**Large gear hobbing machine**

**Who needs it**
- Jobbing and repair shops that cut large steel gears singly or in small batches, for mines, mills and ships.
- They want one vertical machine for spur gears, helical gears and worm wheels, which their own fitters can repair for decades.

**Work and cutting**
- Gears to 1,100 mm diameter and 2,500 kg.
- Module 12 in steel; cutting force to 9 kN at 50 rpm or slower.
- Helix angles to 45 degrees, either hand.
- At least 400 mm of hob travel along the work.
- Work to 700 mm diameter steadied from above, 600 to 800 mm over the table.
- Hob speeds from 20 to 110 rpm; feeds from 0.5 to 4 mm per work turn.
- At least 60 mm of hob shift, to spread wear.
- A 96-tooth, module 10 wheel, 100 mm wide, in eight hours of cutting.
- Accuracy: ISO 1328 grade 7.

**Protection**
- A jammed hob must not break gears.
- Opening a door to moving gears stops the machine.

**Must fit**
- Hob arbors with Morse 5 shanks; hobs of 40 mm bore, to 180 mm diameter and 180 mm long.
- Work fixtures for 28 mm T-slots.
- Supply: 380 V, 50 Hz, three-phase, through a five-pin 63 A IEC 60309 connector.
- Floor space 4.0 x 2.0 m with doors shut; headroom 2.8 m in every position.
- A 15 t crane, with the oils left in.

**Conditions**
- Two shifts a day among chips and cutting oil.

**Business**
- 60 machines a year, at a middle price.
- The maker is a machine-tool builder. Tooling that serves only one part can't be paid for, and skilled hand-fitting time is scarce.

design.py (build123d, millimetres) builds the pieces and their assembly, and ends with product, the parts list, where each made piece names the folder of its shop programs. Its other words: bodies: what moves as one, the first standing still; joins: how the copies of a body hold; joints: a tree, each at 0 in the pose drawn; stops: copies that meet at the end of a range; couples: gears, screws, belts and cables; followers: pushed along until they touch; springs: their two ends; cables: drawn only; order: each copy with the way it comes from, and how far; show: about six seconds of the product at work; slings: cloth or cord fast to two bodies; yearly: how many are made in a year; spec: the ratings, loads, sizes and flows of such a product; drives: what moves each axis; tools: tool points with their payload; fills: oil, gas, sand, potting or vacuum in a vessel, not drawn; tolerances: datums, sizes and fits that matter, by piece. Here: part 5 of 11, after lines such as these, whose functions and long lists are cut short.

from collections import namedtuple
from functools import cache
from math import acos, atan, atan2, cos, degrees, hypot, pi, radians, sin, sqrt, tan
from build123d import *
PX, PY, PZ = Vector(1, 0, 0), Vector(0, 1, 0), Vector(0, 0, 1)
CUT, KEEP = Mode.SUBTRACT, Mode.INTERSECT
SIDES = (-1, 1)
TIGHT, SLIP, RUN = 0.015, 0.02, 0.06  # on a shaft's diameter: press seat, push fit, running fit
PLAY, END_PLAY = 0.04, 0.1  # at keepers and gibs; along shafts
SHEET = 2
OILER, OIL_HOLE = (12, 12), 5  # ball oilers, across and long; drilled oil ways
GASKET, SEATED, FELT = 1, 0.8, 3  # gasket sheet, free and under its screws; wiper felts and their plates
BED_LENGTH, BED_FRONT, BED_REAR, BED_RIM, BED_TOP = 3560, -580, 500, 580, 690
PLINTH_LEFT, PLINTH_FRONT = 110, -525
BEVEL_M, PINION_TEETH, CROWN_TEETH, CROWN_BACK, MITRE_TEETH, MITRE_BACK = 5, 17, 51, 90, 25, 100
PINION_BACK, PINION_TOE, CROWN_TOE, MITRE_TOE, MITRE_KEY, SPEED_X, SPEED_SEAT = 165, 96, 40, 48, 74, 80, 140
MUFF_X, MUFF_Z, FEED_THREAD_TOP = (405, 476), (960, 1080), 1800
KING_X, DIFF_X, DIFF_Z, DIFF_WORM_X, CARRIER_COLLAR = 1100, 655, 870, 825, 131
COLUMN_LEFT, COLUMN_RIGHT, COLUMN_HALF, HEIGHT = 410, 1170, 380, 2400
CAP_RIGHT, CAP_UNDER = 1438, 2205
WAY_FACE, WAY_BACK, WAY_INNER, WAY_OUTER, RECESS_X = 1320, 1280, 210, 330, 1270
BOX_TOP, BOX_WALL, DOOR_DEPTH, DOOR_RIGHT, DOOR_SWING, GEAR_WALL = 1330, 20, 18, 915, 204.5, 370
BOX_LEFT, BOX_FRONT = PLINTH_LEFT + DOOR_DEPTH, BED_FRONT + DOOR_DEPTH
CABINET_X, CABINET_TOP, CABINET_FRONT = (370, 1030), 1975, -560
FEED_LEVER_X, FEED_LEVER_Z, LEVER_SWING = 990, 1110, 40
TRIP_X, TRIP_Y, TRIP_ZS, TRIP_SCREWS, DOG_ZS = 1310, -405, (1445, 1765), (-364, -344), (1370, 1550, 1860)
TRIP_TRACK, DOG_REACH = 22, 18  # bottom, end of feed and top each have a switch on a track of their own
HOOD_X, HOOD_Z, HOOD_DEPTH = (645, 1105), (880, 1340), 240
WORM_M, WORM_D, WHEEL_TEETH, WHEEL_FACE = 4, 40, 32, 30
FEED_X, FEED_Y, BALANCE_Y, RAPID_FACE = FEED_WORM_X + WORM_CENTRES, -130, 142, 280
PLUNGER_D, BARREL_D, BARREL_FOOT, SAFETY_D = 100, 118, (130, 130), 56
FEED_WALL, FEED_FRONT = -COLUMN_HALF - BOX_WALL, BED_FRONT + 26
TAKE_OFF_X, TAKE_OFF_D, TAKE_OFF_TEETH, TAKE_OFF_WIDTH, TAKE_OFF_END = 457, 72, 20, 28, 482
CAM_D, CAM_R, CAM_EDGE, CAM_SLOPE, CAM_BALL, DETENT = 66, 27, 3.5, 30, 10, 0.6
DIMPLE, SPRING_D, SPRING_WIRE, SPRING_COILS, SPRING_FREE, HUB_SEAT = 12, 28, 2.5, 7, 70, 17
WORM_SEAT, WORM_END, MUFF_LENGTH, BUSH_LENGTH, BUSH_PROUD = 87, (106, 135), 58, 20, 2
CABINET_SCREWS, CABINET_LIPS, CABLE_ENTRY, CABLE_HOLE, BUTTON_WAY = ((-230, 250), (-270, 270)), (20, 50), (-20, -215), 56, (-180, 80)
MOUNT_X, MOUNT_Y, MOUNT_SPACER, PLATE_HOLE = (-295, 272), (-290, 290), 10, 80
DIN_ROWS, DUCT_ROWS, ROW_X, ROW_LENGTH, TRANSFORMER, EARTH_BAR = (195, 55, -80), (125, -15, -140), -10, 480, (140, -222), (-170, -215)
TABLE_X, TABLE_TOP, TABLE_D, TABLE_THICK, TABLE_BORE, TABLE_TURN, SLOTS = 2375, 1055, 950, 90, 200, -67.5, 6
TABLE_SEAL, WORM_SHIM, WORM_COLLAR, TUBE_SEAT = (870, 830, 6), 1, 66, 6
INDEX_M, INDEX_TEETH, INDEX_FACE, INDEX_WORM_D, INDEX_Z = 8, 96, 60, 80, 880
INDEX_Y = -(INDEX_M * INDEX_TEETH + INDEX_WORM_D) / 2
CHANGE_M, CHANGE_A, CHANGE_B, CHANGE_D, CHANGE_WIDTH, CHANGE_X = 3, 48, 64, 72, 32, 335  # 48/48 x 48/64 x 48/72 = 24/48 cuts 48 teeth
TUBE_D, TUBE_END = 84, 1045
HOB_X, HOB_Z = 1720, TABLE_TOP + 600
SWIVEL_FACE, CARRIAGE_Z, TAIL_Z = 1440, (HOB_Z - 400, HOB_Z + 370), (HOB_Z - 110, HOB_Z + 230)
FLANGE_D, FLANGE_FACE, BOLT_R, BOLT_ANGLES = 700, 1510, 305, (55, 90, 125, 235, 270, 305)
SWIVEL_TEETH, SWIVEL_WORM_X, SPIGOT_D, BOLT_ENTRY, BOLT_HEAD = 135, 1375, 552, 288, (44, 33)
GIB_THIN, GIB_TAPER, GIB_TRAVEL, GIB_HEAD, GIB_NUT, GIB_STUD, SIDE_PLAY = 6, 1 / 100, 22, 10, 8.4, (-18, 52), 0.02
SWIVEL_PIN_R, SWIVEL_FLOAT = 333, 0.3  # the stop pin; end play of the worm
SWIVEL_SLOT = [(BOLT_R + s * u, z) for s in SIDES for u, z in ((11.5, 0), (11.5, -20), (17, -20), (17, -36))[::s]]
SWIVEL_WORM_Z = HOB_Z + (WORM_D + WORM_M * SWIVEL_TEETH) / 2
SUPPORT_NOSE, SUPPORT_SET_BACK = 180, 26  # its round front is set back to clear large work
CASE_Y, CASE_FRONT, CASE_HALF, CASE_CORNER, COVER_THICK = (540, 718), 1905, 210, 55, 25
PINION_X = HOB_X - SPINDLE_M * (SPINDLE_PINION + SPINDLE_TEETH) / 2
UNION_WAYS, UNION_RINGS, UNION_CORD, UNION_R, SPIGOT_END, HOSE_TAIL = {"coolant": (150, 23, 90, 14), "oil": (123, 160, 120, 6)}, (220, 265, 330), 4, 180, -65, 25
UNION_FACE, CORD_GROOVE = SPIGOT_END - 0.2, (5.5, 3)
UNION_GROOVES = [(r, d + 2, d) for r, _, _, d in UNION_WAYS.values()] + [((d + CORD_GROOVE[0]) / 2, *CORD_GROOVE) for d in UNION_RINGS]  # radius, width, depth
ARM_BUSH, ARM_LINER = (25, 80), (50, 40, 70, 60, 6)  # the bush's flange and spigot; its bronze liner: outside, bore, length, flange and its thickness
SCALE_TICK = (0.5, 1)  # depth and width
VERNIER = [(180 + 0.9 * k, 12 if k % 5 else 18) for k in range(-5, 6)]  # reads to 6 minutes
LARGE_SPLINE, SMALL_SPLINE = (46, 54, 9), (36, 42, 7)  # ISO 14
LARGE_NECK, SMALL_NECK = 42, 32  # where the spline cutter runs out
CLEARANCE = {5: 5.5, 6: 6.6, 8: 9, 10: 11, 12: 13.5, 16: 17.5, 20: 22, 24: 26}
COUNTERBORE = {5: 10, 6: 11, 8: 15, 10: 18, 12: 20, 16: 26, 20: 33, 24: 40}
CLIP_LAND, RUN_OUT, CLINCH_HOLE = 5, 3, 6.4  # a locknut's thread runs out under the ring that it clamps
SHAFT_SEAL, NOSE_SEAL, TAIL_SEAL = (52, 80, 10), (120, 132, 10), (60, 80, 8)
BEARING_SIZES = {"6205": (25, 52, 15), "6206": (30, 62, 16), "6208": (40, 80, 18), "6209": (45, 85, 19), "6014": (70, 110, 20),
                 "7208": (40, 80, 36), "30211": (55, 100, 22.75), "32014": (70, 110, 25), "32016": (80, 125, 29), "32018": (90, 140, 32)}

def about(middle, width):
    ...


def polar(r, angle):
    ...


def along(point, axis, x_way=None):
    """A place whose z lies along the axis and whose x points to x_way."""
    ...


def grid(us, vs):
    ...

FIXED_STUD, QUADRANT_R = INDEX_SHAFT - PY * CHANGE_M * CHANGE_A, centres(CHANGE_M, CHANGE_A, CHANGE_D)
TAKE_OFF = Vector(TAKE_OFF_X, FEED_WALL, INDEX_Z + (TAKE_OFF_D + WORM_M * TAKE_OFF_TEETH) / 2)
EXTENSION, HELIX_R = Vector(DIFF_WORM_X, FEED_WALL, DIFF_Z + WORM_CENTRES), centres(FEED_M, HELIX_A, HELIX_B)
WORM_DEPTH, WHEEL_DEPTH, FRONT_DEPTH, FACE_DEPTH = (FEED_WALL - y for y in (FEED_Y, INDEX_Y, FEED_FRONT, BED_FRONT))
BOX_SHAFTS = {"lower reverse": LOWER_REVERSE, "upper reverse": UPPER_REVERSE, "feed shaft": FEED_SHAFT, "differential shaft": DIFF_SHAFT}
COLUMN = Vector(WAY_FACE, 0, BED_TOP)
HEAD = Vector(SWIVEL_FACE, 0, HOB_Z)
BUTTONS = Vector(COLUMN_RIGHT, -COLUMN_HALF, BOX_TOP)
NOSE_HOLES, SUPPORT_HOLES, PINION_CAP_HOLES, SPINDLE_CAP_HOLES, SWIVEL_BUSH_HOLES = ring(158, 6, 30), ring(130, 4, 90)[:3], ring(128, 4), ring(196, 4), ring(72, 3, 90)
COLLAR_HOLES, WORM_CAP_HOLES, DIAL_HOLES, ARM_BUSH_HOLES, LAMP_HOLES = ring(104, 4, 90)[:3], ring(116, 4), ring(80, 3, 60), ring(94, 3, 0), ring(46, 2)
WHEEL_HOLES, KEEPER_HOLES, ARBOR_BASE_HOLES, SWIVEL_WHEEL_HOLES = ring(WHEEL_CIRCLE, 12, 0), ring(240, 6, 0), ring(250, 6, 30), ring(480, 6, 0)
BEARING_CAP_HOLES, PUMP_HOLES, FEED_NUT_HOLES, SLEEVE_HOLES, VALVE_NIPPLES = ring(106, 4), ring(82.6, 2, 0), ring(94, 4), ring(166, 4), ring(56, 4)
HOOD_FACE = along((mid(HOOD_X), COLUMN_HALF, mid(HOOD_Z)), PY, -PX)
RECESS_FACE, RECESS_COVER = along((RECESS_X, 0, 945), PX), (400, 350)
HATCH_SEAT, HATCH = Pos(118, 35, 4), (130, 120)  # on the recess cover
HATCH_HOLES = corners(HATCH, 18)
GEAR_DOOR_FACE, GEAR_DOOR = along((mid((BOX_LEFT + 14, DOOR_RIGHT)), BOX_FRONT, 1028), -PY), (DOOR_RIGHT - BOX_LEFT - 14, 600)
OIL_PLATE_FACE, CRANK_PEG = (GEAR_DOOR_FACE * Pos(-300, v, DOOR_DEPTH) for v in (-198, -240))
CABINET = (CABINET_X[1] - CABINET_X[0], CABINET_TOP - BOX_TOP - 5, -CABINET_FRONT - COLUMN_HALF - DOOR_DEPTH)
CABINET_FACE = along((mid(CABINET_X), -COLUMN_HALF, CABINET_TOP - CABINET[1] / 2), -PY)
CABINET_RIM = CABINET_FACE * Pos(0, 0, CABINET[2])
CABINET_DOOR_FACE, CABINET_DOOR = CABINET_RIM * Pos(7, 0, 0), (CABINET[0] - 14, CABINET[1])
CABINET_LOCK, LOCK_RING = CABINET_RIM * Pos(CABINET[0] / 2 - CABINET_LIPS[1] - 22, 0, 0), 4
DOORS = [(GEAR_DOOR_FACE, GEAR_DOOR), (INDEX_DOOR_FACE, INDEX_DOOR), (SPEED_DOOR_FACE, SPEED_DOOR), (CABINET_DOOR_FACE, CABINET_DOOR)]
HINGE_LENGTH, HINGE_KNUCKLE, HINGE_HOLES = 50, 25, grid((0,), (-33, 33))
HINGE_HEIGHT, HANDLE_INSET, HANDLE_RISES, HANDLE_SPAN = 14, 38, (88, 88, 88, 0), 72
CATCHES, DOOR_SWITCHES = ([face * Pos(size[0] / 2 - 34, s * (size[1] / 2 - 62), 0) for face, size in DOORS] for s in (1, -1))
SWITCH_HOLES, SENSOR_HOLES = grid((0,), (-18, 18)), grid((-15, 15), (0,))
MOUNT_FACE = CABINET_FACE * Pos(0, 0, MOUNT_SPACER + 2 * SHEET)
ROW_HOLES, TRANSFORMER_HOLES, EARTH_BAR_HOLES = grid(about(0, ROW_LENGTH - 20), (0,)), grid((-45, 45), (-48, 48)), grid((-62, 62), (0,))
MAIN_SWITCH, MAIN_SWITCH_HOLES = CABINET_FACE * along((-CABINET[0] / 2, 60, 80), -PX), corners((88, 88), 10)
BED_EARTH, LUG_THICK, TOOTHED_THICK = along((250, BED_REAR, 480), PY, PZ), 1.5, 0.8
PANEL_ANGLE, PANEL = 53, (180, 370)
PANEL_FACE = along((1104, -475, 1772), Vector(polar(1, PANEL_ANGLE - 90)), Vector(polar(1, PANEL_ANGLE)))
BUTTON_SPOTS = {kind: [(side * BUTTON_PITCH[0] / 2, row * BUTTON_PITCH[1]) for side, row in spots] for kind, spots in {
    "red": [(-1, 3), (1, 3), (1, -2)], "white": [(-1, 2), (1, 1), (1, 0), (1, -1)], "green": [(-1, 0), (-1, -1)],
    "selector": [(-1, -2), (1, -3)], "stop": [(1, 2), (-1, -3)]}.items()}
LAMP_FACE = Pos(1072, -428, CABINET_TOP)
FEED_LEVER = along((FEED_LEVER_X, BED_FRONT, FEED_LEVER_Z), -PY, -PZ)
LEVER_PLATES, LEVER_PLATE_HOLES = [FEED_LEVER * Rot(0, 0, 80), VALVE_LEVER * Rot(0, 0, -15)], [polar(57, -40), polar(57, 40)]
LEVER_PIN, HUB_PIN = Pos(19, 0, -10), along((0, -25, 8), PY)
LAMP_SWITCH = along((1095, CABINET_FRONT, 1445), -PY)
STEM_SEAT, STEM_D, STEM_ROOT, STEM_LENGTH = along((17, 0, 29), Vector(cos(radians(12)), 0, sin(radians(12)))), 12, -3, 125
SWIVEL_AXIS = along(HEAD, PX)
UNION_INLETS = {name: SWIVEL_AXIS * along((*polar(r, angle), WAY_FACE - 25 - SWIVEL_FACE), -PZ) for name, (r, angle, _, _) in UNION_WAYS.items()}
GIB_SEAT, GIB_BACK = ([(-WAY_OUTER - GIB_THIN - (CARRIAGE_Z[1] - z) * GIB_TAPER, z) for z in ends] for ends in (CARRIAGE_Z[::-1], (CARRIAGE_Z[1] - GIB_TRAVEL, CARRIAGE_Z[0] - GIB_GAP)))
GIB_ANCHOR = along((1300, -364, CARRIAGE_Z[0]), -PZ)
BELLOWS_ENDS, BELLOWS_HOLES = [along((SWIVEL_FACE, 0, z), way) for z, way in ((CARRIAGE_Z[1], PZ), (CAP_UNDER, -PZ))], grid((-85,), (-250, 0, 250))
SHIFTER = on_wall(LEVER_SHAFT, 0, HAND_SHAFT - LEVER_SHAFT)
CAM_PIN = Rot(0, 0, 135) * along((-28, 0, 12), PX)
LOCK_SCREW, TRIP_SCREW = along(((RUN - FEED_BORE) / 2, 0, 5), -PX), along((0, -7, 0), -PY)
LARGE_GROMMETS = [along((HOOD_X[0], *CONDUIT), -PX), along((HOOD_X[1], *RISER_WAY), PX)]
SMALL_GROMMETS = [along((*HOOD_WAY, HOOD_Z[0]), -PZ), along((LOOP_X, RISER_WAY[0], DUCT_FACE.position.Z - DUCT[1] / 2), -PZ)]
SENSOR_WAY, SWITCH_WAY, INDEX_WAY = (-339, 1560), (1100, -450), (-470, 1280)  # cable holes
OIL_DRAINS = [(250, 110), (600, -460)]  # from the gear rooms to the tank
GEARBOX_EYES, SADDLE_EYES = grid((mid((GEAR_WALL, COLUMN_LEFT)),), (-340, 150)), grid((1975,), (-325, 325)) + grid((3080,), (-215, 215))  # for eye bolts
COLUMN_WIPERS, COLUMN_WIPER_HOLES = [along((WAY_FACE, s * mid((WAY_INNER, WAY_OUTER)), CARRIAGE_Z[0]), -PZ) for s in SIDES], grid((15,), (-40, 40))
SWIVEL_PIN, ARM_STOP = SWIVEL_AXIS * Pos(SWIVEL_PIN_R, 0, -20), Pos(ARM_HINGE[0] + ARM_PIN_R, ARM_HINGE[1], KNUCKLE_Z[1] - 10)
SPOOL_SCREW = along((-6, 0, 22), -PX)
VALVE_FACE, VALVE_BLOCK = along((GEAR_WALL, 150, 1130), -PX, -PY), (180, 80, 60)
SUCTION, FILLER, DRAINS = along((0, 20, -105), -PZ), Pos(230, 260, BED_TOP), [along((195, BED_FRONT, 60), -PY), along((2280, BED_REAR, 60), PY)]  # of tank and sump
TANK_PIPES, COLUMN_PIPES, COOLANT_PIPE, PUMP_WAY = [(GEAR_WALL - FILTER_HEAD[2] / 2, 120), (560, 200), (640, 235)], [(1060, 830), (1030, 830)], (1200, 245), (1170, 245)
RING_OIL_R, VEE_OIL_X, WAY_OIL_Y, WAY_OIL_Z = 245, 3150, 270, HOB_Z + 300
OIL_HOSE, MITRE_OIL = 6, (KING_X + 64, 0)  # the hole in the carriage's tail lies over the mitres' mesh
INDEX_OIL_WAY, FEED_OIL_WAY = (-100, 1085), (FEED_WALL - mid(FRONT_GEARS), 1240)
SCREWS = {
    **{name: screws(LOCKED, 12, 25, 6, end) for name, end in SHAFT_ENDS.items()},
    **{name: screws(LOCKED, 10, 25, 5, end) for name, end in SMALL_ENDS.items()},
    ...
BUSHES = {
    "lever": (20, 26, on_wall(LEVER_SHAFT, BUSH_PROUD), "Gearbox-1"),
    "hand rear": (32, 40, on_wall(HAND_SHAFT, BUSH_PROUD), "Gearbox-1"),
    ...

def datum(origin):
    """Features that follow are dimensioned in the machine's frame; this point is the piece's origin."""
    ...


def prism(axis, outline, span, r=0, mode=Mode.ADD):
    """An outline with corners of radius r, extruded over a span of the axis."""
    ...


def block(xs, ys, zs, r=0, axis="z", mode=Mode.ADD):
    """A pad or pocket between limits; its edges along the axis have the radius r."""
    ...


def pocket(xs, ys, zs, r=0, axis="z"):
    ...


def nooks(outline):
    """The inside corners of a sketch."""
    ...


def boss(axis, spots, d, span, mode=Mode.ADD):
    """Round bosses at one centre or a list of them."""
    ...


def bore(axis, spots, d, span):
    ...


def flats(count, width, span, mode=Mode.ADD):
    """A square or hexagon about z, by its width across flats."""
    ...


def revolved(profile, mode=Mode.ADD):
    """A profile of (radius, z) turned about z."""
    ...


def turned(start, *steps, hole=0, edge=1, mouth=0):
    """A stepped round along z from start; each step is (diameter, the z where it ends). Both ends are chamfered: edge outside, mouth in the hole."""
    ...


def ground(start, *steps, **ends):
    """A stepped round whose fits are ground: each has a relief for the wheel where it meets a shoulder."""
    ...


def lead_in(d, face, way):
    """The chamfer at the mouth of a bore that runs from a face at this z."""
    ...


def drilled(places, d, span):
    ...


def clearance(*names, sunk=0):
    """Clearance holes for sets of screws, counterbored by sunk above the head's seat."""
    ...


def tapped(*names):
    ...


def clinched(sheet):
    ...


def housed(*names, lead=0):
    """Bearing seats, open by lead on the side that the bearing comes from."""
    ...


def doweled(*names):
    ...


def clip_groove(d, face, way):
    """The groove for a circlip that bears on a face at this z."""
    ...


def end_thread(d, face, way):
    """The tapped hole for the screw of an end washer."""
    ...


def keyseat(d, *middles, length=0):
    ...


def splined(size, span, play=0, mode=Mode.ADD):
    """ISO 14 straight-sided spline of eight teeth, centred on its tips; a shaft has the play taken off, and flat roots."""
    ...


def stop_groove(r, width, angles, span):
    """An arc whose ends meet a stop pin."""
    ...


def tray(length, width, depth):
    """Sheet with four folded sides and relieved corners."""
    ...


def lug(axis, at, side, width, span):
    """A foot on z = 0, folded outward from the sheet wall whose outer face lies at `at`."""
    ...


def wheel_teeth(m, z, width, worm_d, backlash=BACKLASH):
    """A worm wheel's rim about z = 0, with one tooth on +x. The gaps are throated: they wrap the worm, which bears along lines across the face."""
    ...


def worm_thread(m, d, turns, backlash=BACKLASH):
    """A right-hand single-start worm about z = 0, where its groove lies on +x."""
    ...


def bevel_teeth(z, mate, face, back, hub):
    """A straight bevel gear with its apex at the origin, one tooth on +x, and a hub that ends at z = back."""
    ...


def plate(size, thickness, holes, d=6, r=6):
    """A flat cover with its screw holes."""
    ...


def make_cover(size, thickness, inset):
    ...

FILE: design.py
def make_hood():
    length, width = HOOD_X[1] - HOOD_X[0], HOOD_Z[1] - HOOD_Z[0]
    with BuildPart() as hood:
        with Locations(Pos(0, 0, HOOD_DEPTH) * Rot(180, 0, 0)):
            tray(length, width, HOOD_DEPTH - 2 * SHEET)
        for s in SIDES:
            lug("x", s * width / 2, s, 24, about(0, length - 4 * SHEET - 1))
        bore("z", grid((-150, 150), about(0, width + 26)), CLEARANCE[6], (0, SHEET))
        with Locations(HOOD_FACE.inverse()):
            drilled(LARGE_GROMMETS, 40, (-SHEET, 0))
            drilled(SMALL_GROMMETS[:1], 20, (-SHEET, 0))
    return hood.part


def make_bellows():
    """The pleated way cover: a front with two short sides, standing on the carriage."""
    height, folds, depth = CAP_UNDER - CARRIAGE_Z[1] - 2 * SHEET, 7, 44

    def pleat(k):
        x, y = -3 - depth * (k % 2), COLUMN_HALF - 2 - depth * (k % 2)
        back = WAY_FACE + 2 - SWIVEL_FACE
        half = [(back, y - 3), (back, y), (x, y)]
        points = [(x - 3, y - 3), *half, *[(u, -v) for u, v in half[::-1]], (x - 3, 3 - y)]
        return Face(Wire.make_polygon([(u, v, k * height / (2 * folds)) for u, v in points]))

    with BuildPart() as bellows:
        loft([pleat(k) for k in range(2 * folds + 1)], ruled=True)
    return bellows.part


@cache
def make_bellows_frame():
    with BuildPart() as frame:
        block((WAY_FACE + 1 - SWIVEL_FACE, -2), about(0, 2 * COLUMN_HALF - 2), (0, SHEET), 2)
        bore("z", BELLOWS_HOLES, CLEARANCE[6], (0, SHEET))
    return frame.part


def make_gearbox():
    floor, roof, front, back = BED_TOP + 55, BOX_TOP - BOX_WALL, BOX_FRONT + BOX_WALL, -COLUMN_HALF - BOX_WALL
    with BuildPart() as box, datum(COLUMN):
        prism("x", [(PLINTH_FRONT, BED_TOP), (COLUMN_HALF, BED_TOP), (COLUMN_HALF, BOX_TOP), (BED_FRONT, BOX_TOP), (BED_FRONT, BED_TOP + 35)], (BOX_LEFT, COLUMN_RIGHT))
        fillet(box.edges().filter_by(Axis.Z).group_by(Axis.Y)[0].sort_by(Axis.X)[-1], 10)
        pocket((COLUMN_LEFT, COLUMN_RIGHT), (-COLUMN_HALF, COLUMN_HALF), (BED_TOP, BOX_TOP))
        pocket((BOX_LEFT, DOOR_RIGHT + 2), (BED_FRONT, BOX_FRONT), (BED_TOP, BOX_TOP))
        # Rooms for the index gears and the feed gears
        pocket((BOX_LEFT, GEAR_WALL), (front, COLUMN_HALF - 35), (floor, roof), 15, "x")
        pocket((COLUMN_LEFT, COLUMN_RIGHT - BOX_WALL), (front, back), (floor, roof), 15, "y")
        pocket((DOOR_RIGHT - 60, COLUMN_RIGHT - BOX_WALL), (FEED_FRONT, back), (floor, roof), 15, "y")
        pocket((COLUMN_LEFT, DOOR_RIGHT - 12), (BOX_FRONT, front), (floor + 4, roof - 10), 15, "y")
        for face, (width, height) in DOORS[:2]:  # pads for catch and door switch
            with Locations(face):
                for s in SIDES:
                    block((width / 2 - 62, width / 2 - 4), (s * (height / 2 - 96), s * (height / 2 - 4)), (-BOX_WALL, 0), 6)
        pocket((BOX_LEFT + 45, GEAR_WALL - 10), (BOX_FRONT, front), (floor + 20, roof - 20), 15, "y")
        pocket((COLUMN_LEFT, COLUMN_RIGHT), (INDEX_Y - 44, 0), about(INDEX_Z, 88), 43, "x")
        boss("x", (INDEX_Y, INDEX_Z), 105 - END_PLAY, (GEAR_WALL - 25, GEAR_WALL))
        boss("x", (FIXED_STUD.Y, FIXED_STUD.Z), 60, (GEAR_WALL - 25, GEAR_WALL))
        bore("x", (FIXED_STUD.Y, FIXED_STUD.Z), 20, (GEAR_WALL - 25, GEAR_WALL + 10))
        bore("x", (FIXED_STUD.Y, FIXED_STUD.Z), 21, (GEAR_WALL - 25, GEAR_WALL - 17))
        bore("x", [(INDEX_Y, INDEX_Z), (0, DIFF_Z)], 72, (GEAR_WALL - 25, COLUMN_LEFT))
        housed("index", "table shaft left", "table shaft right")
        housed("take-off rear", *[f"{name} rear" for name in BOX_SHAFTS])
        bore("y", [(centre.X, centre.Z) for centre in (TAKE_OFF, EXTENSION, *BOX_SHAFTS.values())], 46, (back, -COLUMN_HALF))
        for name in ("lever", "hand rear", "hand front"):
            drilled([BUSHES[name][2]], BUSHES[name][1], (-BOX_WALL - BUSH_PROUD, 10))
        drilled(SCREWS["rapid sensor"].places, 5, (-BOX_WALL - 3, 0))
        bore("z", OIL_DRAINS + TANK_PIPES[:1], 16, (BED_TOP, floor))
        drilled([FILLER], 60, (0, floor - BED_TOP))
        with Locations(VALVE_FACE):
            pocket((-75, 75), (-17, 17), (GEAR_WALL - COLUMN_LEFT, 0), 16)
        bore("x", [INDEX_WAY, INDEX_OIL_WAY, FEED_OIL_WAY], 12, (GEAR_WALL, COLUMN_LEFT))  # ways for the switches' cables and the oil lines
        bore("z", SWITCH_WAY, 20, (roof, BOX_TOP))
        bore("z", GEARBOX_EYES, 16, (BOX_TOP - 32, BOX_TOP))
        drilled(DOOR_SWITCHES[:2], 10, (-BOX_WALL, 0))
        drilled([FEED_LEVER], 20, (-40, 0))
        drilled([FEED_LEVER * LEVER_PIN], 6, (0, 10))
        clearance("gearbox side", "gearbox end")
        tapped("valve block", "filter", "tube collar", "quadrant", "feed plate", "hinges", "index cap", "feed box", "catches", "door switches")
        doweled("gearbox", "feed box")
    return box.part


def make_door(size, handle_rise):
    with BuildPart() as door:
        with Locations(Pos(0, 0, DOOR_DEPTH) * Rot(180, 0, 0)):
            tray(*size, DOOR_DEPTH)
        bore("z", grid((size[0] / 2 - HANDLE_INSET,), about(handle_rise, HANDLE_SPAN)), CLEARANCE[5], (0, DOOR_DEPTH))
    return door.part


def make_feed_door():
    with BuildPart() as door:
        add(make_door(GEAR_DOOR, HANDLE_RISES[0]))
        drilled([GEAR_DOOR_FACE.inverse() * CRANK_PEG], CLEARANCE[12], (-SHEET, 0))
    return door.part


def make_cabinet_door():
    with BuildPart() as door:
        add(make_door(CABINET_DOOR, HANDLE_RISES[3]))
        drilled([CABINET_DOOR_FACE.inverse() * CABINET_LOCK], 22.5, (0, DOOR_DEPTH))
    return door.part


def make_lock_housing():
    with BuildPart() as housing:
        turned(2, (28, DOOR_DEPTH - SHEET), (22, DOOR_DEPTH + LOCK_RING), hole=14, edge=0)
    return housing.part


def make_lock_tongue():
    """A square key turns it behind the cabinet's frame."""
    with BuildPart() as tongue:
        block((-10, 31), (-10, 10), (-SHEET - 4, -SHEET), 4)
        turned(-SHEET, (18, 2 - END_PLAY), (14 - RUN, DOOR_DEPTH - 4), edge=0)
        flats(4, 8, (DOOR_DEPTH - 4, DOOR_DEPTH + LOCK_RING))
    return tongue.part


@cache
def make_hinge_foot():
    """Two cheeks on a strap carry both ends of the pin."""
    with BuildPart() as foot:
        block((-6, 6), about(0, HINGE_LENGTH), (0, HINGE_HEIGHT))
        boss("y", (0, HINGE_HEIGHT), 12, about(0, HINGE_LENGTH))
        pocket((-7, 7), (-HINGE_KNUCKLE / 2, HINGE_KNUCKLE / 2 + END_PLAY), (4, 2 * HINGE_HEIGHT))
        boss("y", (0, HINGE_HEIGHT), 6 - RUN, about(0, HINGE_LENGTH))
        plate((12, 82), 4, HINGE_HOLES, 5, 2)
    return foot.part


@cache
def make_hinge_leaf():
    with BuildPart() as leaf:
        boss("y", (0, HINGE_HEIGHT), 12, about(0, HINGE_KNUCKLE))
        block((0, 7), about(0, HINGE_KNUCKLE), (HINGE_HEIGHT - 6, HINGE_HEIGHT))
        bore("y", (0, HINGE_HEIGHT), 6, about(0, HINGE_KNUCKLE))
    return leaf.part


@cache
def make_handle():
    with BuildPart() as handle:
        block((-5, 5), about(0, HANDLE_SPAN + 12), (-20, 26), 10, "x")
        pocket((-5, 5), about(0, HANDLE_SPAN - 12), (-20, 19), 5, "x")
        pocket((-5, 5), (-50, 50), (-20, 0))
        bore("z", grid((0,), about(0, HANDLE_SPAN)), 5, (0, 11))
    return handle.part


def make_blank_plate(length, width):
    with BuildPart() as blank:
        block(about(0, length), about(0, width), (0, 1), 3)
    return blank.part


def make_index_shaft():
    start = CHANGE_X - CHANGE_WIDTH
    with BuildPart() as shaft, datum((0, 0, CHANGE_X)):
        ground(start, (35 - SLIP, CHANGE_X), (44, GEAR_WALL - CLIP_LAND), (45 + TIGHT, GEAR_WALL + 19), (52, GEAR_WALL + 24), (SMALL_NECK, MUFF_X[0] + 5))
        splined(SMALL_SPLINE, (MUFF_X[0] + 3, 443), RUN)
        clip_groove(45, GEAR_WALL, -1)
        keyseat(35, CHANGE_X - 16)
        end_thread(12, start, 1)
    return shaft.part


def make_table_shaft():
    start, spline = CHANGE_X - CHANGE_WIDTH, (TAKE_OFF_END + 19, 1260)
    with BuildPart() as shaft, datum((0, 0, CHANGE_X)):
        ground(start, (35 - SLIP, CHANGE_X), (45 + TIGHT, GEAR_WALL - 6), (52, COLUMN_LEFT - 19), (45 + TIGHT, COLUMN_LEFT), (45 - SLIP, TAKE_OFF_END + CLIP_LAND), (SMALL_NECK, spline[0] + 2))
        splined(SMALL_SPLINE, spline, RUN)
        clip_groove(45, GEAR_WALL - 25, -1)
        clip_groove(45, TAKE_OFF_END, 1)
        keyseat(35, CHANGE_X - 16)
        keyseat(45, TAKE_OFF_X - 10)
        end_thread(12, start, 1)
    return shaft.part


@cache
def make_gear_stud():
    end = 2 * CHANGE_WIDTH + 0.3
    with BuildPart() as stud:
        turned(-34, (20, -15), (16, -10), (50, 0), (20 - RUN, end))
        for s in SIDES:
            pocket((-30, 30), (s * 23, s * 30), (-10, 0))
        end_thread(12, end, -1)
    return stud.part


@cache
def make_gear_sleeve():
    with BuildPart() as sleeve:
        turned(0, (35 - SLIP, 2 * CHANGE_WIDTH), hole=20)
        keyseat(35, 16, 48)
    return sleeve.part


def make_quadrant():
    with BuildPart() as quadrant:
        with BuildSketch() as outline:
            Circle(68)
            Rectangle(270, 76, align=(Align.MIN, Align.CENTER))
            SlotArc(Edge.make_circle(270, start_angle=-8, end_angle=8), 56)
            fillet(nooks(outline), 12)
            SlotArc(Edge.make_circle(270, start_angle=-8, end_angle=8), CLEARANCE[16], mode=CUT)
            Circle(105 / 2, mode=CUT)
            with Locations((160, 0)):
                SlotOverall(130, 21, mode=CUT)
        extrude(amount=25)
        pocket((85, 235), (-19, 19), (0, 15), 6)
    return quadrant.part


def make_quadrant_nut():
    with BuildPart() as nut:
        block((-22, 22), (-18, 18), (1, 15), 6)
        bore("z", (0, 0), 20, (0, 15))
    return nut.part


def make_recess_cover():
    with BuildPart() as cover:
        add(make_cover(RECESS_COVER, 4, 14))
        with Locations(HATCH_SEAT):
            bore("z", HATCH_HOLES, 5, (-4, 0))
            pocket(about(0, HATCH[0] - 56), about(0, HATCH[1] - 56), (-4, 0), 10)  # the mitres' oil jet is watched through it
    return cover.part


def make_hatch():
    with BuildPart() as hatch:
        plate(HATCH, 4, HATCH_HOLES, 5)
    return hatch.part


def make_tube_collar():
    with BuildPart() as collar:
        turned(0, (120, 40), hole=TUBE_D + 0.5, edge=2)
        bore("z", COLLAR_HOLES, CLEARANCE[6], (0, 40))
        bore("z", COLLAR_HOLES, COUNTERBORE[6], (SCREWS["tube collar"].grip, 40))
    return collar.part


def lever_seats():
    """The reamed hole for the stem, and the arc in the hub's back whose ends meet the stop pin."""
    drilled([STEM_SEAT], STEM_D, (STEM_ROOT - 1, 40))
    stop_groove(LEVER_PIN.position.X, 6.2, (-LEVER_SWING, LEVER_SWING), (0, 7))


def make_feed_hub():
    with BuildPart() as hub:
        turned(0, (56, 44), edge=2)
        bore("z", (0, 0), 20, (0, HUB_SEAT))
        drilled([HUB_PIN], 6, (-5, 55))
        lever_seats()
    return hub.part


def make_lever_shaft():
    with BuildPart() as shaft:
        turned(-FACE_DEPTH - 16, (20 - RUN, HUB_SEAT - 1))
        drilled([FEED_LEVER.inverse() * SHIFTER * CAM_PIN], 8, (0, CAM_D))
        drilled([HUB_PIN], 6, (0, 50))
    return shaft.part


def make_valve_hub():
    with BuildPart() as hub:
        revolved([(0, 0), (46, 0), (46, 10), (42, 14), (30, 16), (27, 44), (23, 48), (0, 48)])
        bore("z", (0, 0), 14, (0, 30))
        drilled([SPOOL_SCREW], 6, (-2, 30))
        lever_seats()
    return hub.part


@cache
def make_lever_stem():
    with BuildPart() as stem:
        turned(STEM_ROOT, (STEM_D + 3 * TIGHT, 14), (STEM_D, STEM_LENGTH - 14), (7.8, STEM_LENGTH - 11), (10, STEM_LENGTH))
    return stem.part


@cache
def make_ball_knob():
    with BuildPart() as knob:
        Sphere(17.5)
        pocket((-20, 20), (-20, 20), (-20, -14))
        bore("z", (0, 0), 10, (-14, 4))
        bore("z", (0, 0), 10.5, (-14, -9))
    return knob.part


@cache
def make_lever_plate():
    with BuildPart() as arc:
        with BuildSketch():
            SlotArc(Edge.make_circle(57, start_angle=-52, end_angle=52), 12)
        extrude(amount=SHEET)
        bore("z", LEVER_PLATE_HOLES, CLEARANCE[5], (0, SHEET))
    return arc.part


def make_cabinet():
    length, height, depth = CABINET
    with BuildPart() as cabinet:
        tray(length, height, depth - SHEET)
        for s in SIDES:  # the walls meet edge to edge, and the corners are welded tight
            block(about(0, length - 2 * SHEET - 0.4), (s * (height / 2 - SHEET), s * height / 2), (3 * SHEET, depth - SHEET))
            block((s * (length / 2 - SHEET), s * length / 2), about(0, height - 2 * SHEET - 0.4), (3 * SHEET, depth - SHEET))
        bore("z", grid(*CABINET_SCREWS), CLEARANCE[8], (0, SHEET))
        bore("z", CABLE_ENTRY, CABLE_HOLE, (0, SHEET))
        bore("x", BUTTON_WAY, 50, about(length / 2, 10))
        with Locations(CABINET_FACE.inverse()):
            drilled([MAIN_SWITCH], 62, (-SHEET, 0))
            clinched("Cabinet")
    return cabinet.part


def make_cabinet_frame():
    """Welded over the cabinet's rim; the door's seal bears on it."""
    (length, height, _), (narrow, wide) = CABINET, CABINET_LIPS
    with BuildPart() as frame:
        block(about(0, length), about(0, height), (-SHEET, 0), SHEET)
        pocket((narrow - length / 2, length / 2 - wide), about(0, height - 2 * narrow), (-SHEET, 0), 5)
        with Locations(CABINET_RIM.inverse()):
            drilled(DOOR_SWITCHES[3:], 10, (-SHEET, 0))
            clinched("Cabinet frame")
    return frame.part


def make_mounting_plate():
    with BuildPart() as mount:
        block(MOUNT_X, MOUNT_Y, (-SHEET, 0), 5)
        bore("z", grid(*CABINET_SCREWS), CLEARANCE[8], (-SHEET, 0))
        bore("z", CABLE_ENTRY, PLATE_HOLE, (-SHEET, 0))
        with Locations(MOUNT_FACE.inverse()):
            clinched("Mounting plate")
    return mount.part


@cache
def make_din_rail():  # EN 60715 35 x 7.5
    half = [(12.5, 1), (12.5, 7.5), (17.5, 7.5), (17.5, 6.5), (13.5, 6.5), (13.5, 0)]
    with BuildPart() as rail:
        prism("x", half + [(-y, z) for y, z in half[::-1]], about(0, ROW_LENGTH))
        bore("z", ROW_HOLES, CLEARANCE[5], (0, 1))
    return rail.part


@cache
def make_wire_duct():
    with BuildPart() as duct:
        block(about(0, ROW_LENGTH), (-15, 15), (0, 60))
        pocket(about(0, ROW_LENGTH), (-13, 13), (2, 60))
        with GridLocations(25, 0, ROW_LENGTH // 25, 1):
            pocket((-4, 4), (-15, 15), (15, 60))
        bore("z", ROW_HOLES, CLEARANCE[5], (0, 2))
    return duct.part


@cache
def make_rail_device(width, height, depth):
    """Switchgear that clips on the rail, with a row of screw terminals on each shoulder."""
    poles, shoulder = round(width / (15 if width < 100 else 10)), round(0.75 * depth)
    with BuildPart() as device:
        block(about(0, width), about(0, height), (5, shoulder))
        block(about(0, width), about(0, height / 2), (shoulder, depth))
        if width < 100:
            block(about(0, width / 2), (-6, 6), (depth, depth + 5), 2)
        pocket(about(0, width), (-17.5, 17.5), (6.5, 7.5))
        pocket(about(0, width), (-16.9, 16.9), (5, 6.5))
        with GridLocations(width / poles, 0.75 * height, poles, 2):
            bore("z", (0, 0), 6, (shoulder - 6, shoulder))
    return device.part


def make_transformer():
    with BuildPart() as transformer:
        plate((120, 110), 2, TRANSFORMER_HOLES, 5, 4)
        block((-60, 60), (-26, 26), (2, 102))
        block((-38, 38), (-42, 42), (22, 82), 10)
        block((-40, 40), (-14, 14), (102, 118))
    return transformer.part


def make_earth_bar():
    with BuildPart() as bar:
        plate((140, 14), 4, EARTH_BAR_HOLES, 5, 2)
        block((-52, 52), (-7, 7), (4, 16))
        bore("y", grid(range(-42, 43, 12), (10,)), 6, (-7, 7))
    return bar.part


@cache
def make_earth_stud():
    with BuildPart() as stud:
        turned(0, (12, 2), (6, 14), edge=0.5)
        flats(6, 10, (4, 9))
    return stud.part


def make_earth_lug():
    with BuildPart() as lug_ring:
        block((-8, 24), (-8, 8), (0, LUG_THICK), 7)
        bore("z", (0, 0), 8.4, (0, LUG_THICK))
    return lug_ring.part


def make_toothed_washer():
    with BuildPart() as washer:
        turned(0, (15, TOOTHED_THICK), hole=8.4, edge=0)
        with PolarLocations(7.5, 10):
            pocket((-1.6, 1), about(0, 1.6), (0, TOOTHED_THICK))
    return washer.part


def make_main_switch():
    with BuildPart() as switch:
        plate((88, 88), 4, MAIN_SWITCH_HOLES, 5)
        turned(-62, (60, 0), (64, 16), edge=2)
        block((-32, 32), (-7, 7), (16, 36), 6)
    return switch.part


@cache
def make_door_catch():
    with BuildPart() as catch:
        turned(0, (25, DOOR_DEPTH - SHEET), hole=CLEARANCE[5], edge=0.5)
        bore("z", (0, 0), COUNTERBORE[5], (4, DOOR_DEPTH))
    return catch.part


@cache
def make_door_switch():
    with BuildPart() as switch:
        plate((20, 50), 12, SWITCH_HOLES, 5, 2)
        bore("z", SWITCH_HOLES, COUNTERBORE[5], (4, 12))
        boss("z", (0, 0), 8, (12, DOOR_DEPTH - SHEET))
    return switch.part


def make_door_seal(size):
    """It pushes back with 10 N a metre."""
    with BuildPart() as seal:
        block(about(0, size[0] - 8), about(0, size[1] - 8), (0, DOOR_DEPTH - SHEET), 10)
        pocket(about(0, size[0] - 24), about(0, size[1] - 24), (0, DOOR_DEPTH), 2)
        pocket(about(0, size[0] - 12), about(0, size[1] - 12), (0, DOOR_DEPTH - SHEET - 3), 8)
    return seal.part


@cache
def make_sensor():
    with BuildPart() as sensor:
        plate((44, 16), 6, SENSOR_HOLES, 5, 2)
        bore("z", SENSOR_HOLES, COUNTERBORE[5], (3, 6))
    return sensor.part


@cache
def make_grommet(hole, wall, inner_lip=True):
    with BuildPart() as grommet:
        turned(-wall - 2 * inner_lip, *[(hole + 5, -wall)] * inner_lip, (hole, 0), (hole + 8, 3), hole=hole - 6, edge=0)
    return grommet.part


def make_button_housing():
    left, right, step = CABINET_X[1] + 2, COLUMN_RIGHT - 2, 1565
    with BuildPart() as housing, datum(BUTTONS):
        block((left, right), (CABINET_FRONT, -COLUMN_HALF), (BOX_TOP + 4, CABINET_TOP), 5)
        with Locations(PANEL_FACE):
            pocket((-200, 200), (step - PANEL_FACE.position.Z, 300), (0, 200))
            pocket(about(0, PANEL[0] - 40), about(0, PANEL[1] - 28), (-20, 0), 8)
        prism("z", [(left + 8, -COLUMN_HALF - 10), (left + 8, -540), (right - 15, -COLUMN_HALF - 10)], (step - 20, CABINET_TOP - 12), 4, CUT)
        pocket((left + 6, right - 8), (CABINET_FRONT + 8, -COLUMN_HALF), (BOX_TOP + 12, step - 8), 4, "y")
        bore("x", (-COLUMN_HALF - BUTTON_WAY[1], CABINET_FACE.position.Z + BUTTON_WAY[0]), 50, about(left, 20))
        bore("z", SWITCH_WAY, 20, (BOX_TOP, BOX_TOP + 15))
        drilled([LAMP_FACE], 12, (-15, 0))
        with Locations(LAMP_SWITCH):
            pocket((-9, 9), (-27, 27), (-10, 0), 3)
        clearance("button housing")
        tapped("button plate", "lamp")
    return housing.part


def make_button_plate():
    with BuildPart() as panel:
        plate(PANEL, SHEET, grid((-60, 60), about(0, PANEL[1] - 14)), 5)
        bore("z", sum(BUTTON_SPOTS.values(), []), 22.5, (0, SHEET))  # 22 mm devices
    return panel.part


@cache
def make_button(kind):
    with BuildPart() as button:
        turned(-34, (20, -10), (22, SHEET), (30, 9), (22, 14))
        if kind == "stop":
            turned(14, (42, 28), edge=4)
        if kind == "selector":
            block((-4, 4), (-13, 13), (14, 28), 2)
    return button.part


def make_lamp_switch():
    with BuildPart() as switch:
        block((-9, 9), (-27, 27), (-30, 0), 3)
        block((-11, 11), (-31, 31), (0, 3), 3)
        prism("x", [(-22, 3), (22, 3), (22, 9), (-22, 4)], (-7, 7))
    return switch.part


def make_lamp():
    with BuildPart() as lamp:
        turned(0, (62, 4), (30, 26), (20, 50))
        bore("z", LAMP_HOLES, CLEARANCE[5], (0, 4))
        with BuildLine(Plane.XZ):
            FilletPolyline((0, 45), (0, 70), (92, 262), (270, 262), radius=40)
        with BuildSketch(Plane.XY.offset(45)):
            Circle(6)
        sweep()
        with Locations(along((262, 0, 232), PX)):
            revolved([(0, 0), (40, 0), (44, 6), (46, 80), (41, 80), (41, 72), (0, 72)])
    return lamp.part


@cache
def make_trip_bracket():
    reach, foot = TRIP_X - COLUMN_RIGHT, TRIP_SCREWS[1] + 12 - TRIP_Y
    with BuildPart() as bracket:
        with BuildSketch() as outline:
            Polygon((0, -12), (reach + 14, -12), (reach + 14, 12), (12, 12), (12, foot), (0, foot), align=None)
            inside = nooks(outline)
            fillet([corner for corner in outline.vertices() if corner not in inside], 3)
            fillet(nooks(outline), 11)
        extrude(outline.sketch, 10, both=True)
        bore("z", (reach, 0), 14.1, (-10, 10))
        drilled([Pos(reach, 0, 0) * TRIP_SCREW], 6, (-2, 8))
        bore("x", [(y - TRIP_Y, 0) for y in TRIP_SCREWS], CLEARANCE[8], (0, 12))
    return bracket.part


def make_trip_rod():
    with BuildPart() as rod:
        turned(-110, (14, TRIP_ZS[1] - TRIP_ZS[0] + 110))
    return rod.part


@cache
def make_trip_dog():
    """It ends the feed, on the middle track."""
    with BuildPart() as dog:
        turned(-12, (2 * DOG_REACH, 12), hole=14.1, edge=4)
        bore("y", (0, 0), 6, (-DOG_REACH, 0))
    return dog.part


@cache
def make_limit_dog():
    """Its nose lies on an outer track; turned over, it lies on the other."""
    near, far = about(TRIP_TRACK, 14)
    with BuildPart() as dog:
        prism("z", [(-14, -15), (far, -15), (far, DOG_REACH), (near, DOG_REACH), (near - 7, 11), (-14, 11)], (-12, 12), 4)
        bore("z", (0, 0), 14.1, (-12, 12))
        bore("y", (0, 0), 6, (-15, 0))
    return dog.part


# ---------------------------------------------------------------- carriage

def ticks(scale):
    """The places of a scale's ticks on the rim of the head's flange, by their length."""
    return {size: [Rot(0, 0, angle) * Pos(FLANGE_D / 2, 0) for angle, length in scale if length == size] for _, size in scale}

def make_carriage():
    tail_end = FEED_X - 60
    with BuildPart() as carriage, datum(HEAD):
        block((WAY_BACK, SWIVEL_FACE), about(0, 2 * COLUMN_HALF), CARRIAGE_Z)
        fillet(carriage.edges().filter_by(Axis.Z).group_by(Axis.X)[-1], 8)
        prism("x", [*GIB_SEAT, (WAY_OUTER + SIDE_PLAY, CARRIAGE_Z[0]), (WAY_OUTER + SIDE_PLAY, CARRIAGE_Z[1])], (WAY_BACK, WAY_FACE), mode=CUT)
        for s in SIDES:  # oil grooves
            pocket((WAY_FACE, WAY_FACE + 2), about(s * WAY_OIL_Y, 8), (CARRIAGE_Z[0] + 60, WAY_OIL_Z))
            pocket((WAY_FACE, WAY_FACE + 2), (s * (WAY_INNER - 12), s * (WAY_OIL_Y + 4)), about(WAY_OIL_Z, 8))
        # Tail with the sliding mitre, the feed nut and the balance plunger's seat
        block((tail_end, WAY_FACE), (-195, 195), TAIL_Z)
        pocket((tail_end - 60, FEED_X + BARREL_D / 2 + 5), (BALANCE_Y - BARREL_D / 2 - 5, 260), (TAIL_Z[0], TAIL_Z[1] - 40), 50)
        for s in SIDES:
            pocket((1170, WAY_FACE - 25), (s * 100, s * 195), (TAIL_Z[0] + 30, TAIL_Z[1] - 30), 20, "y")
        bore("z", (KING_X, 0), 140, (TAIL_Z[0], HOB_Z + MITRE_BACK))
        bore("z", (KING_X, 0), 98, TAIL_Z)
        housed("sliding lower", "sliding upper", lead=20)
        bore("z", MITRE_OIL, OIL_HOSE, (HOB_Z + MITRE_BACK, TAIL_Z[1]))
        bore("z", (FEED_X, FEED_Y), 75, (TAIL_Z[0], TAIL_Z[0] + 115))
        bore("z", (FEED_X, FEED_Y), 56, TAIL_Z)
        # Swivel seat, circular T-slot and worm bore
        with Locations(SWIVEL_AXIS):
            revolved([(0, 0), (SPIGOT_D / 2, 0), (SPIGOT_D / 2, -85), (UNION_R, -85), (UNION_R, UNION_FACE), (95, UNION_FACE), (95, -56), (70, -56),
                      (70, KING_X - SWIVEL_FACE + 20), (0, KING_X - SWIVEL_FACE + 20)], CUT)
            revolved(SWIVEL_SLOT, CUT)
            for r, width, depth in UNION_GROOVES:
                revolved([(r + s * width / 2, UNION_FACE - z) for s in SIDES for z in (0, depth)[::s]], CUT)
            bore("z", polar(BOLT_R, BOLT_ENTRY), BOLT_HEAD[0] + 4, (WAY_FACE - SWIVEL_FACE, -30))
            for length, places in ticks(VERNIER).items():
                with Locations(*places):
                    pocket((0, length), about(0, SCALE_TICK[1]), (-SCALE_TICK[0], 0))
        bore("y", (SWIVEL_WORM_X, SWIVEL_WORM_Z), 50, (-COLUMN_HALF, 60))
        bore("y", (SWIVEL_WORM_X, SWIVEL_WORM_Z), 25, (60, COLUMN_HALF))
        drilled([SWIVEL_PIN], 12, (0, 20))
        for name, (*_, d) in UNION_WAYS.items():
            drilled([UNION_INLETS[name]], d, (-80, 0))
        bore("z", grid((WAY_FACE + 35,), (-180, 180)), 16, (CARRIAGE_Z[1] - 35, CARRIAGE_Z[1]))  # for eye bolts
        clearance("plunger")
        drilled([GIB_ANCHOR], 10, (GIB_STUD[0] - 5, 0))
        tapped("carriage keepers", "apron", "feed nut", "centre sleeve", "swivel bush", "bellows foot", "axial sensor", "column wipers")
    return carriage.part


@cache
def make_carriage_keeper():
    holes = grid((0,), (-340, -170, 0, 170, 340))
    with BuildPart() as keeper:
        block((-55, 20), about(0, CARRIAGE_Z[1] - CARRIAGE_Z[0]), (0, 25))
        pocket((-55, -22), (-400, 400), (0, PLAY))
        bore("z", holes, CLEARANCE[12], (0, 25))
        bore("z", holes, COUNTERBORE[12], (12, 25))
    return keeper.part


def make_gib():
    face, (tip, head) = -WAY_OUTER - SIDE_PLAY, (z for _, z in GIB_BACK)
    with BuildPart() as gib, datum((WAY_BACK, -WAY_OUTER, CARRIAGE_Z[0])):
        prism("x", [(face, tip), *GIB_BACK, (4 - COLUMN_HALF, head), (4 - COLUMN_HALF, head - GIB_HEAD), (face, head - GIB_HEAD)], (WAY_BACK + 1, WAY_FACE - 1))
        drilled([GIB_ANCHOR], CLEARANCE[10], GIB_STUD)
    return gib.part


@cache
def make_column_wiper(clear):
    """The felt that rubs on a column way, or the plate that stands clear of it."""
    with BuildPart() as wiper:
        block((clear, 30), about(0, WAY_OUTER - WAY_INNER - 2), (0, FELT), 1)
        bore("z", COLUMN_WIPER_HOLES, CLEARANCE[5], (0, FELT))
    return wiper.part


def make_apron():
    with BuildPart() as apron:
        block((-204, 204), (-20, 250), (0, SHEET), 4)
        bore("z", grid((-170, 0, 170), (0,)), CLEARANCE[6], (0, SHEET))
    return apron.part


def make_sliding_mitre():
    with BuildPart() as gear:
        bevel_teeth(MITRE_TEETH, MITRE_TEETH, 28, MITRE_BACK, 80)
        turned(MITRE_BACK, (70 + TIGHT, MITRE_BACK + 20), (69, 190), (70 + TIGHT, 210 - RUN_OUT), (70, 225), edge=0)
        splined(LARGE_SPLINE, (0, 130), mode=CUT)
        bore("z", (0, 0), 56, (130, 225))
    return gear.part


def make_centre_sleeve():
    left, right = KING_X + MITRE_BACK - SWIVEL_FACE, PINION_X - MITRE_BACK - SWIVEL_FACE
    with BuildPart() as sleeve:
        turned(left, (140 - SLIP, -56), (186, -42), (110, right), hole=72)
        bore("z", (0, 0), 85, (left, left + 19))
        bore("z", (0, 0), 85, (right - 19, right))
        bore("z", SLEEVE_HOLES, CLEARANCE[8], (-56, -42))
        bore("z", SLEEVE_HOLES, COUNTERBORE[8], (-50, -42))
    return sleeve.part


def make_centre_shaft():
    reach = PINION_X - KING_X
    with BuildPart() as shaft:
        ground(MITRE_TOE - CLIP_LAND, (45 + TIGHT, MITRE_BACK + 19), (52, reach - MITRE_BACK - 19), (45 + TIGHT, reach - MITRE_TOE + CLIP_LAND))
        clip_groove(45, MITRE_TOE, -1)
        clip_groove(45, reach - MITRE_TOE, 1)
        with PolarLocations(0, 2):
            keyseat(45, MITRE_KEY, reach - MITRE_KEY)
    return shaft.part


def make_swivel_worm():
    with BuildPart() as worm:
        worm_thread(WORM_M, WORM_D, 5)
        turned(-105, (25 - RUN, -63), (24, SWIVEL_FLOAT - 60), (30, COLUMN_HALF - 52), (44, COLUMN_HALF - 40), (30 - RUN, COLUMN_HALF + 16))
        flats(4, 17, (COLUMN_HALF + 16, COLUMN_HALF + 40))
    return worm.part


def make_cap(d, thick, holes, spigot=(0, 0), hole=0, grip=4, screw=6, seal=None):
    """A round cap or flanged bush with counterbored screws; spigot is its diameter and length."""
    with BuildPart() as cap:
        turned(0, (d, thick), edge=1.5)
        if spigot[0]:
            boss("z", (0, 0), spigot[0] - SLIP, (-spigot[1], 0))
        if hole:
            bore("z", (0, 0), hole, (-spigot[1], thick))
        else:
            bore("z", (0, 0), spigot[0] - 14, (-spigot[1], 2))
        if seal:
            bore("z", (0, 0), seal[1], (-spigot[1], seal[2] - spigot[1]))
        bore("z", holes, CLEARANCE[screw], (0, thick))
        if grip < thick:
            bore("z", holes, COUNTERBORE[screw], (grip, thick))
    return cap.part


def make_swivel_bush():
    return make_cap(88, 11, SWIVEL_BUSH_HOLES, (50, 40), 30)


def make_head_cap():
    return make_cap(150, 22, PINION_CAP_HOLES, (80, 5))


def make_pinion_cap():
    return make_cap(150, 16, PINION_CAP_HOLES, (85, 2))


def make_spindle_cap():
    return make_cap(224, 20, SPINDLE_CAP_HOLES, (150, 2), 61, SCREWS["spindle cap"].grip, seal=TAIL_SEAL)


def make_nose_ring():
    return make_cap(174, 12, NOSE_HOLES, (140, 4), 121, seal=NOSE_SEAL)


def make_support_ring():
    with BuildPart() as cover:
        with BuildSketch():
            Circle(166 / 2)
            with Locations((-SUPPORT_SET_BACK, 0)):
                Circle(SUPPORT_NOSE / 2 - 3, mode=KEEP)
            Circle(71 / 2, mode=CUT)
        extrude(amount=11)
        bore("z", SUPPORT_HOLES, CLEARANCE[6], (0, 11))
        bore("z", SUPPORT_HOLES, COUNTERBORE[6], (SCREWS["support ring"].grip, 11))
    return cover.part


def make_table_keeper():
    return make_cap(360, 20, KEEPER_HOLES, hole=TABLE_BORE, grip=8, screw=10)


def make_worm_cap():
    return make_cap(132, 12, WORM_CAP_HOLES, (100, 49 - BEARING_SIZES["30211"][2] - WORM_SHIM))


def make_dial_flange():
    return make_cap(124, 14, DIAL_HOLES, hole=40)


def make_arm_bush():
    """It carries the bronze liner in which the work arbor turns, and an oiler above it."""
    (face, spigot), (d, _, length, flange, thick) = ARM_BUSH, ARM_LINER
    with BuildPart() as bush:
        add(make_cap(122, face, ARM_BUSH_HOLES, (70, spigot), OILER[0], SCREWS["arm bush"].grip, 8))
        bore("z", (0, 0), d, (face - length - 15, face))
        bore("z", (0, 0), flange + 1, (face - thick, face))
        lead_in(d, face - thick, -1)
    return bush.part


def make_swivel_wheel():
    with BuildPart() as wheel:
        wheel_teeth(WORM_M, SWIVEL_TEETH, WHEEL_FACE, WORM_D)
        bore("z", (0, 0), 440, (-15, 15))
        with Locations(Rot(0, 0, 90)):
            bore("z", SWIVEL_WHEEL_HOLES, CLEARANCE[10], (-15, 15))
            bore("z", SWIVEL_WHEEL_HOLES, COUNTERBORE[10], (-15, 15 - SCREWS["swivel wheel"].grip))
    return wheel.part


def make_o_ring(d):
    with BuildPart() as seal:
        Torus((d + UNION_CORD) / 2, UNION_CORD / 2)
    return seal.part


@cache
def make_swivel_bolt():
    """The flats of its head keep it from turning in the T-slot."""
    d, width = BOLT_HEAD
    with BuildPart() as bolt:
        turned(-34, (d, -20), (CLEARANCE[20] - RUN, 55), (20, FLANGE_FACE - SWIVEL_FACE + 26))
        for s in SIDES:
            pocket(about(0, d), (s * width / 2, s * d), (-34, -20))
    return bolt.part


# ---------------------------------------------------------------- hob head

def case_outline():
    half = [(SWIVEL_FACE + 5, CASE_HALF), (CASE_FRONT - CASE_CORNER, CASE_HALF), (CASE_FRONT, CASE_HALF - CASE_CORNER)]
    return [(x, HOB_Z + z) for x, z in half] + [(x, HOB_Z - z) for x, z in half[::-1]]
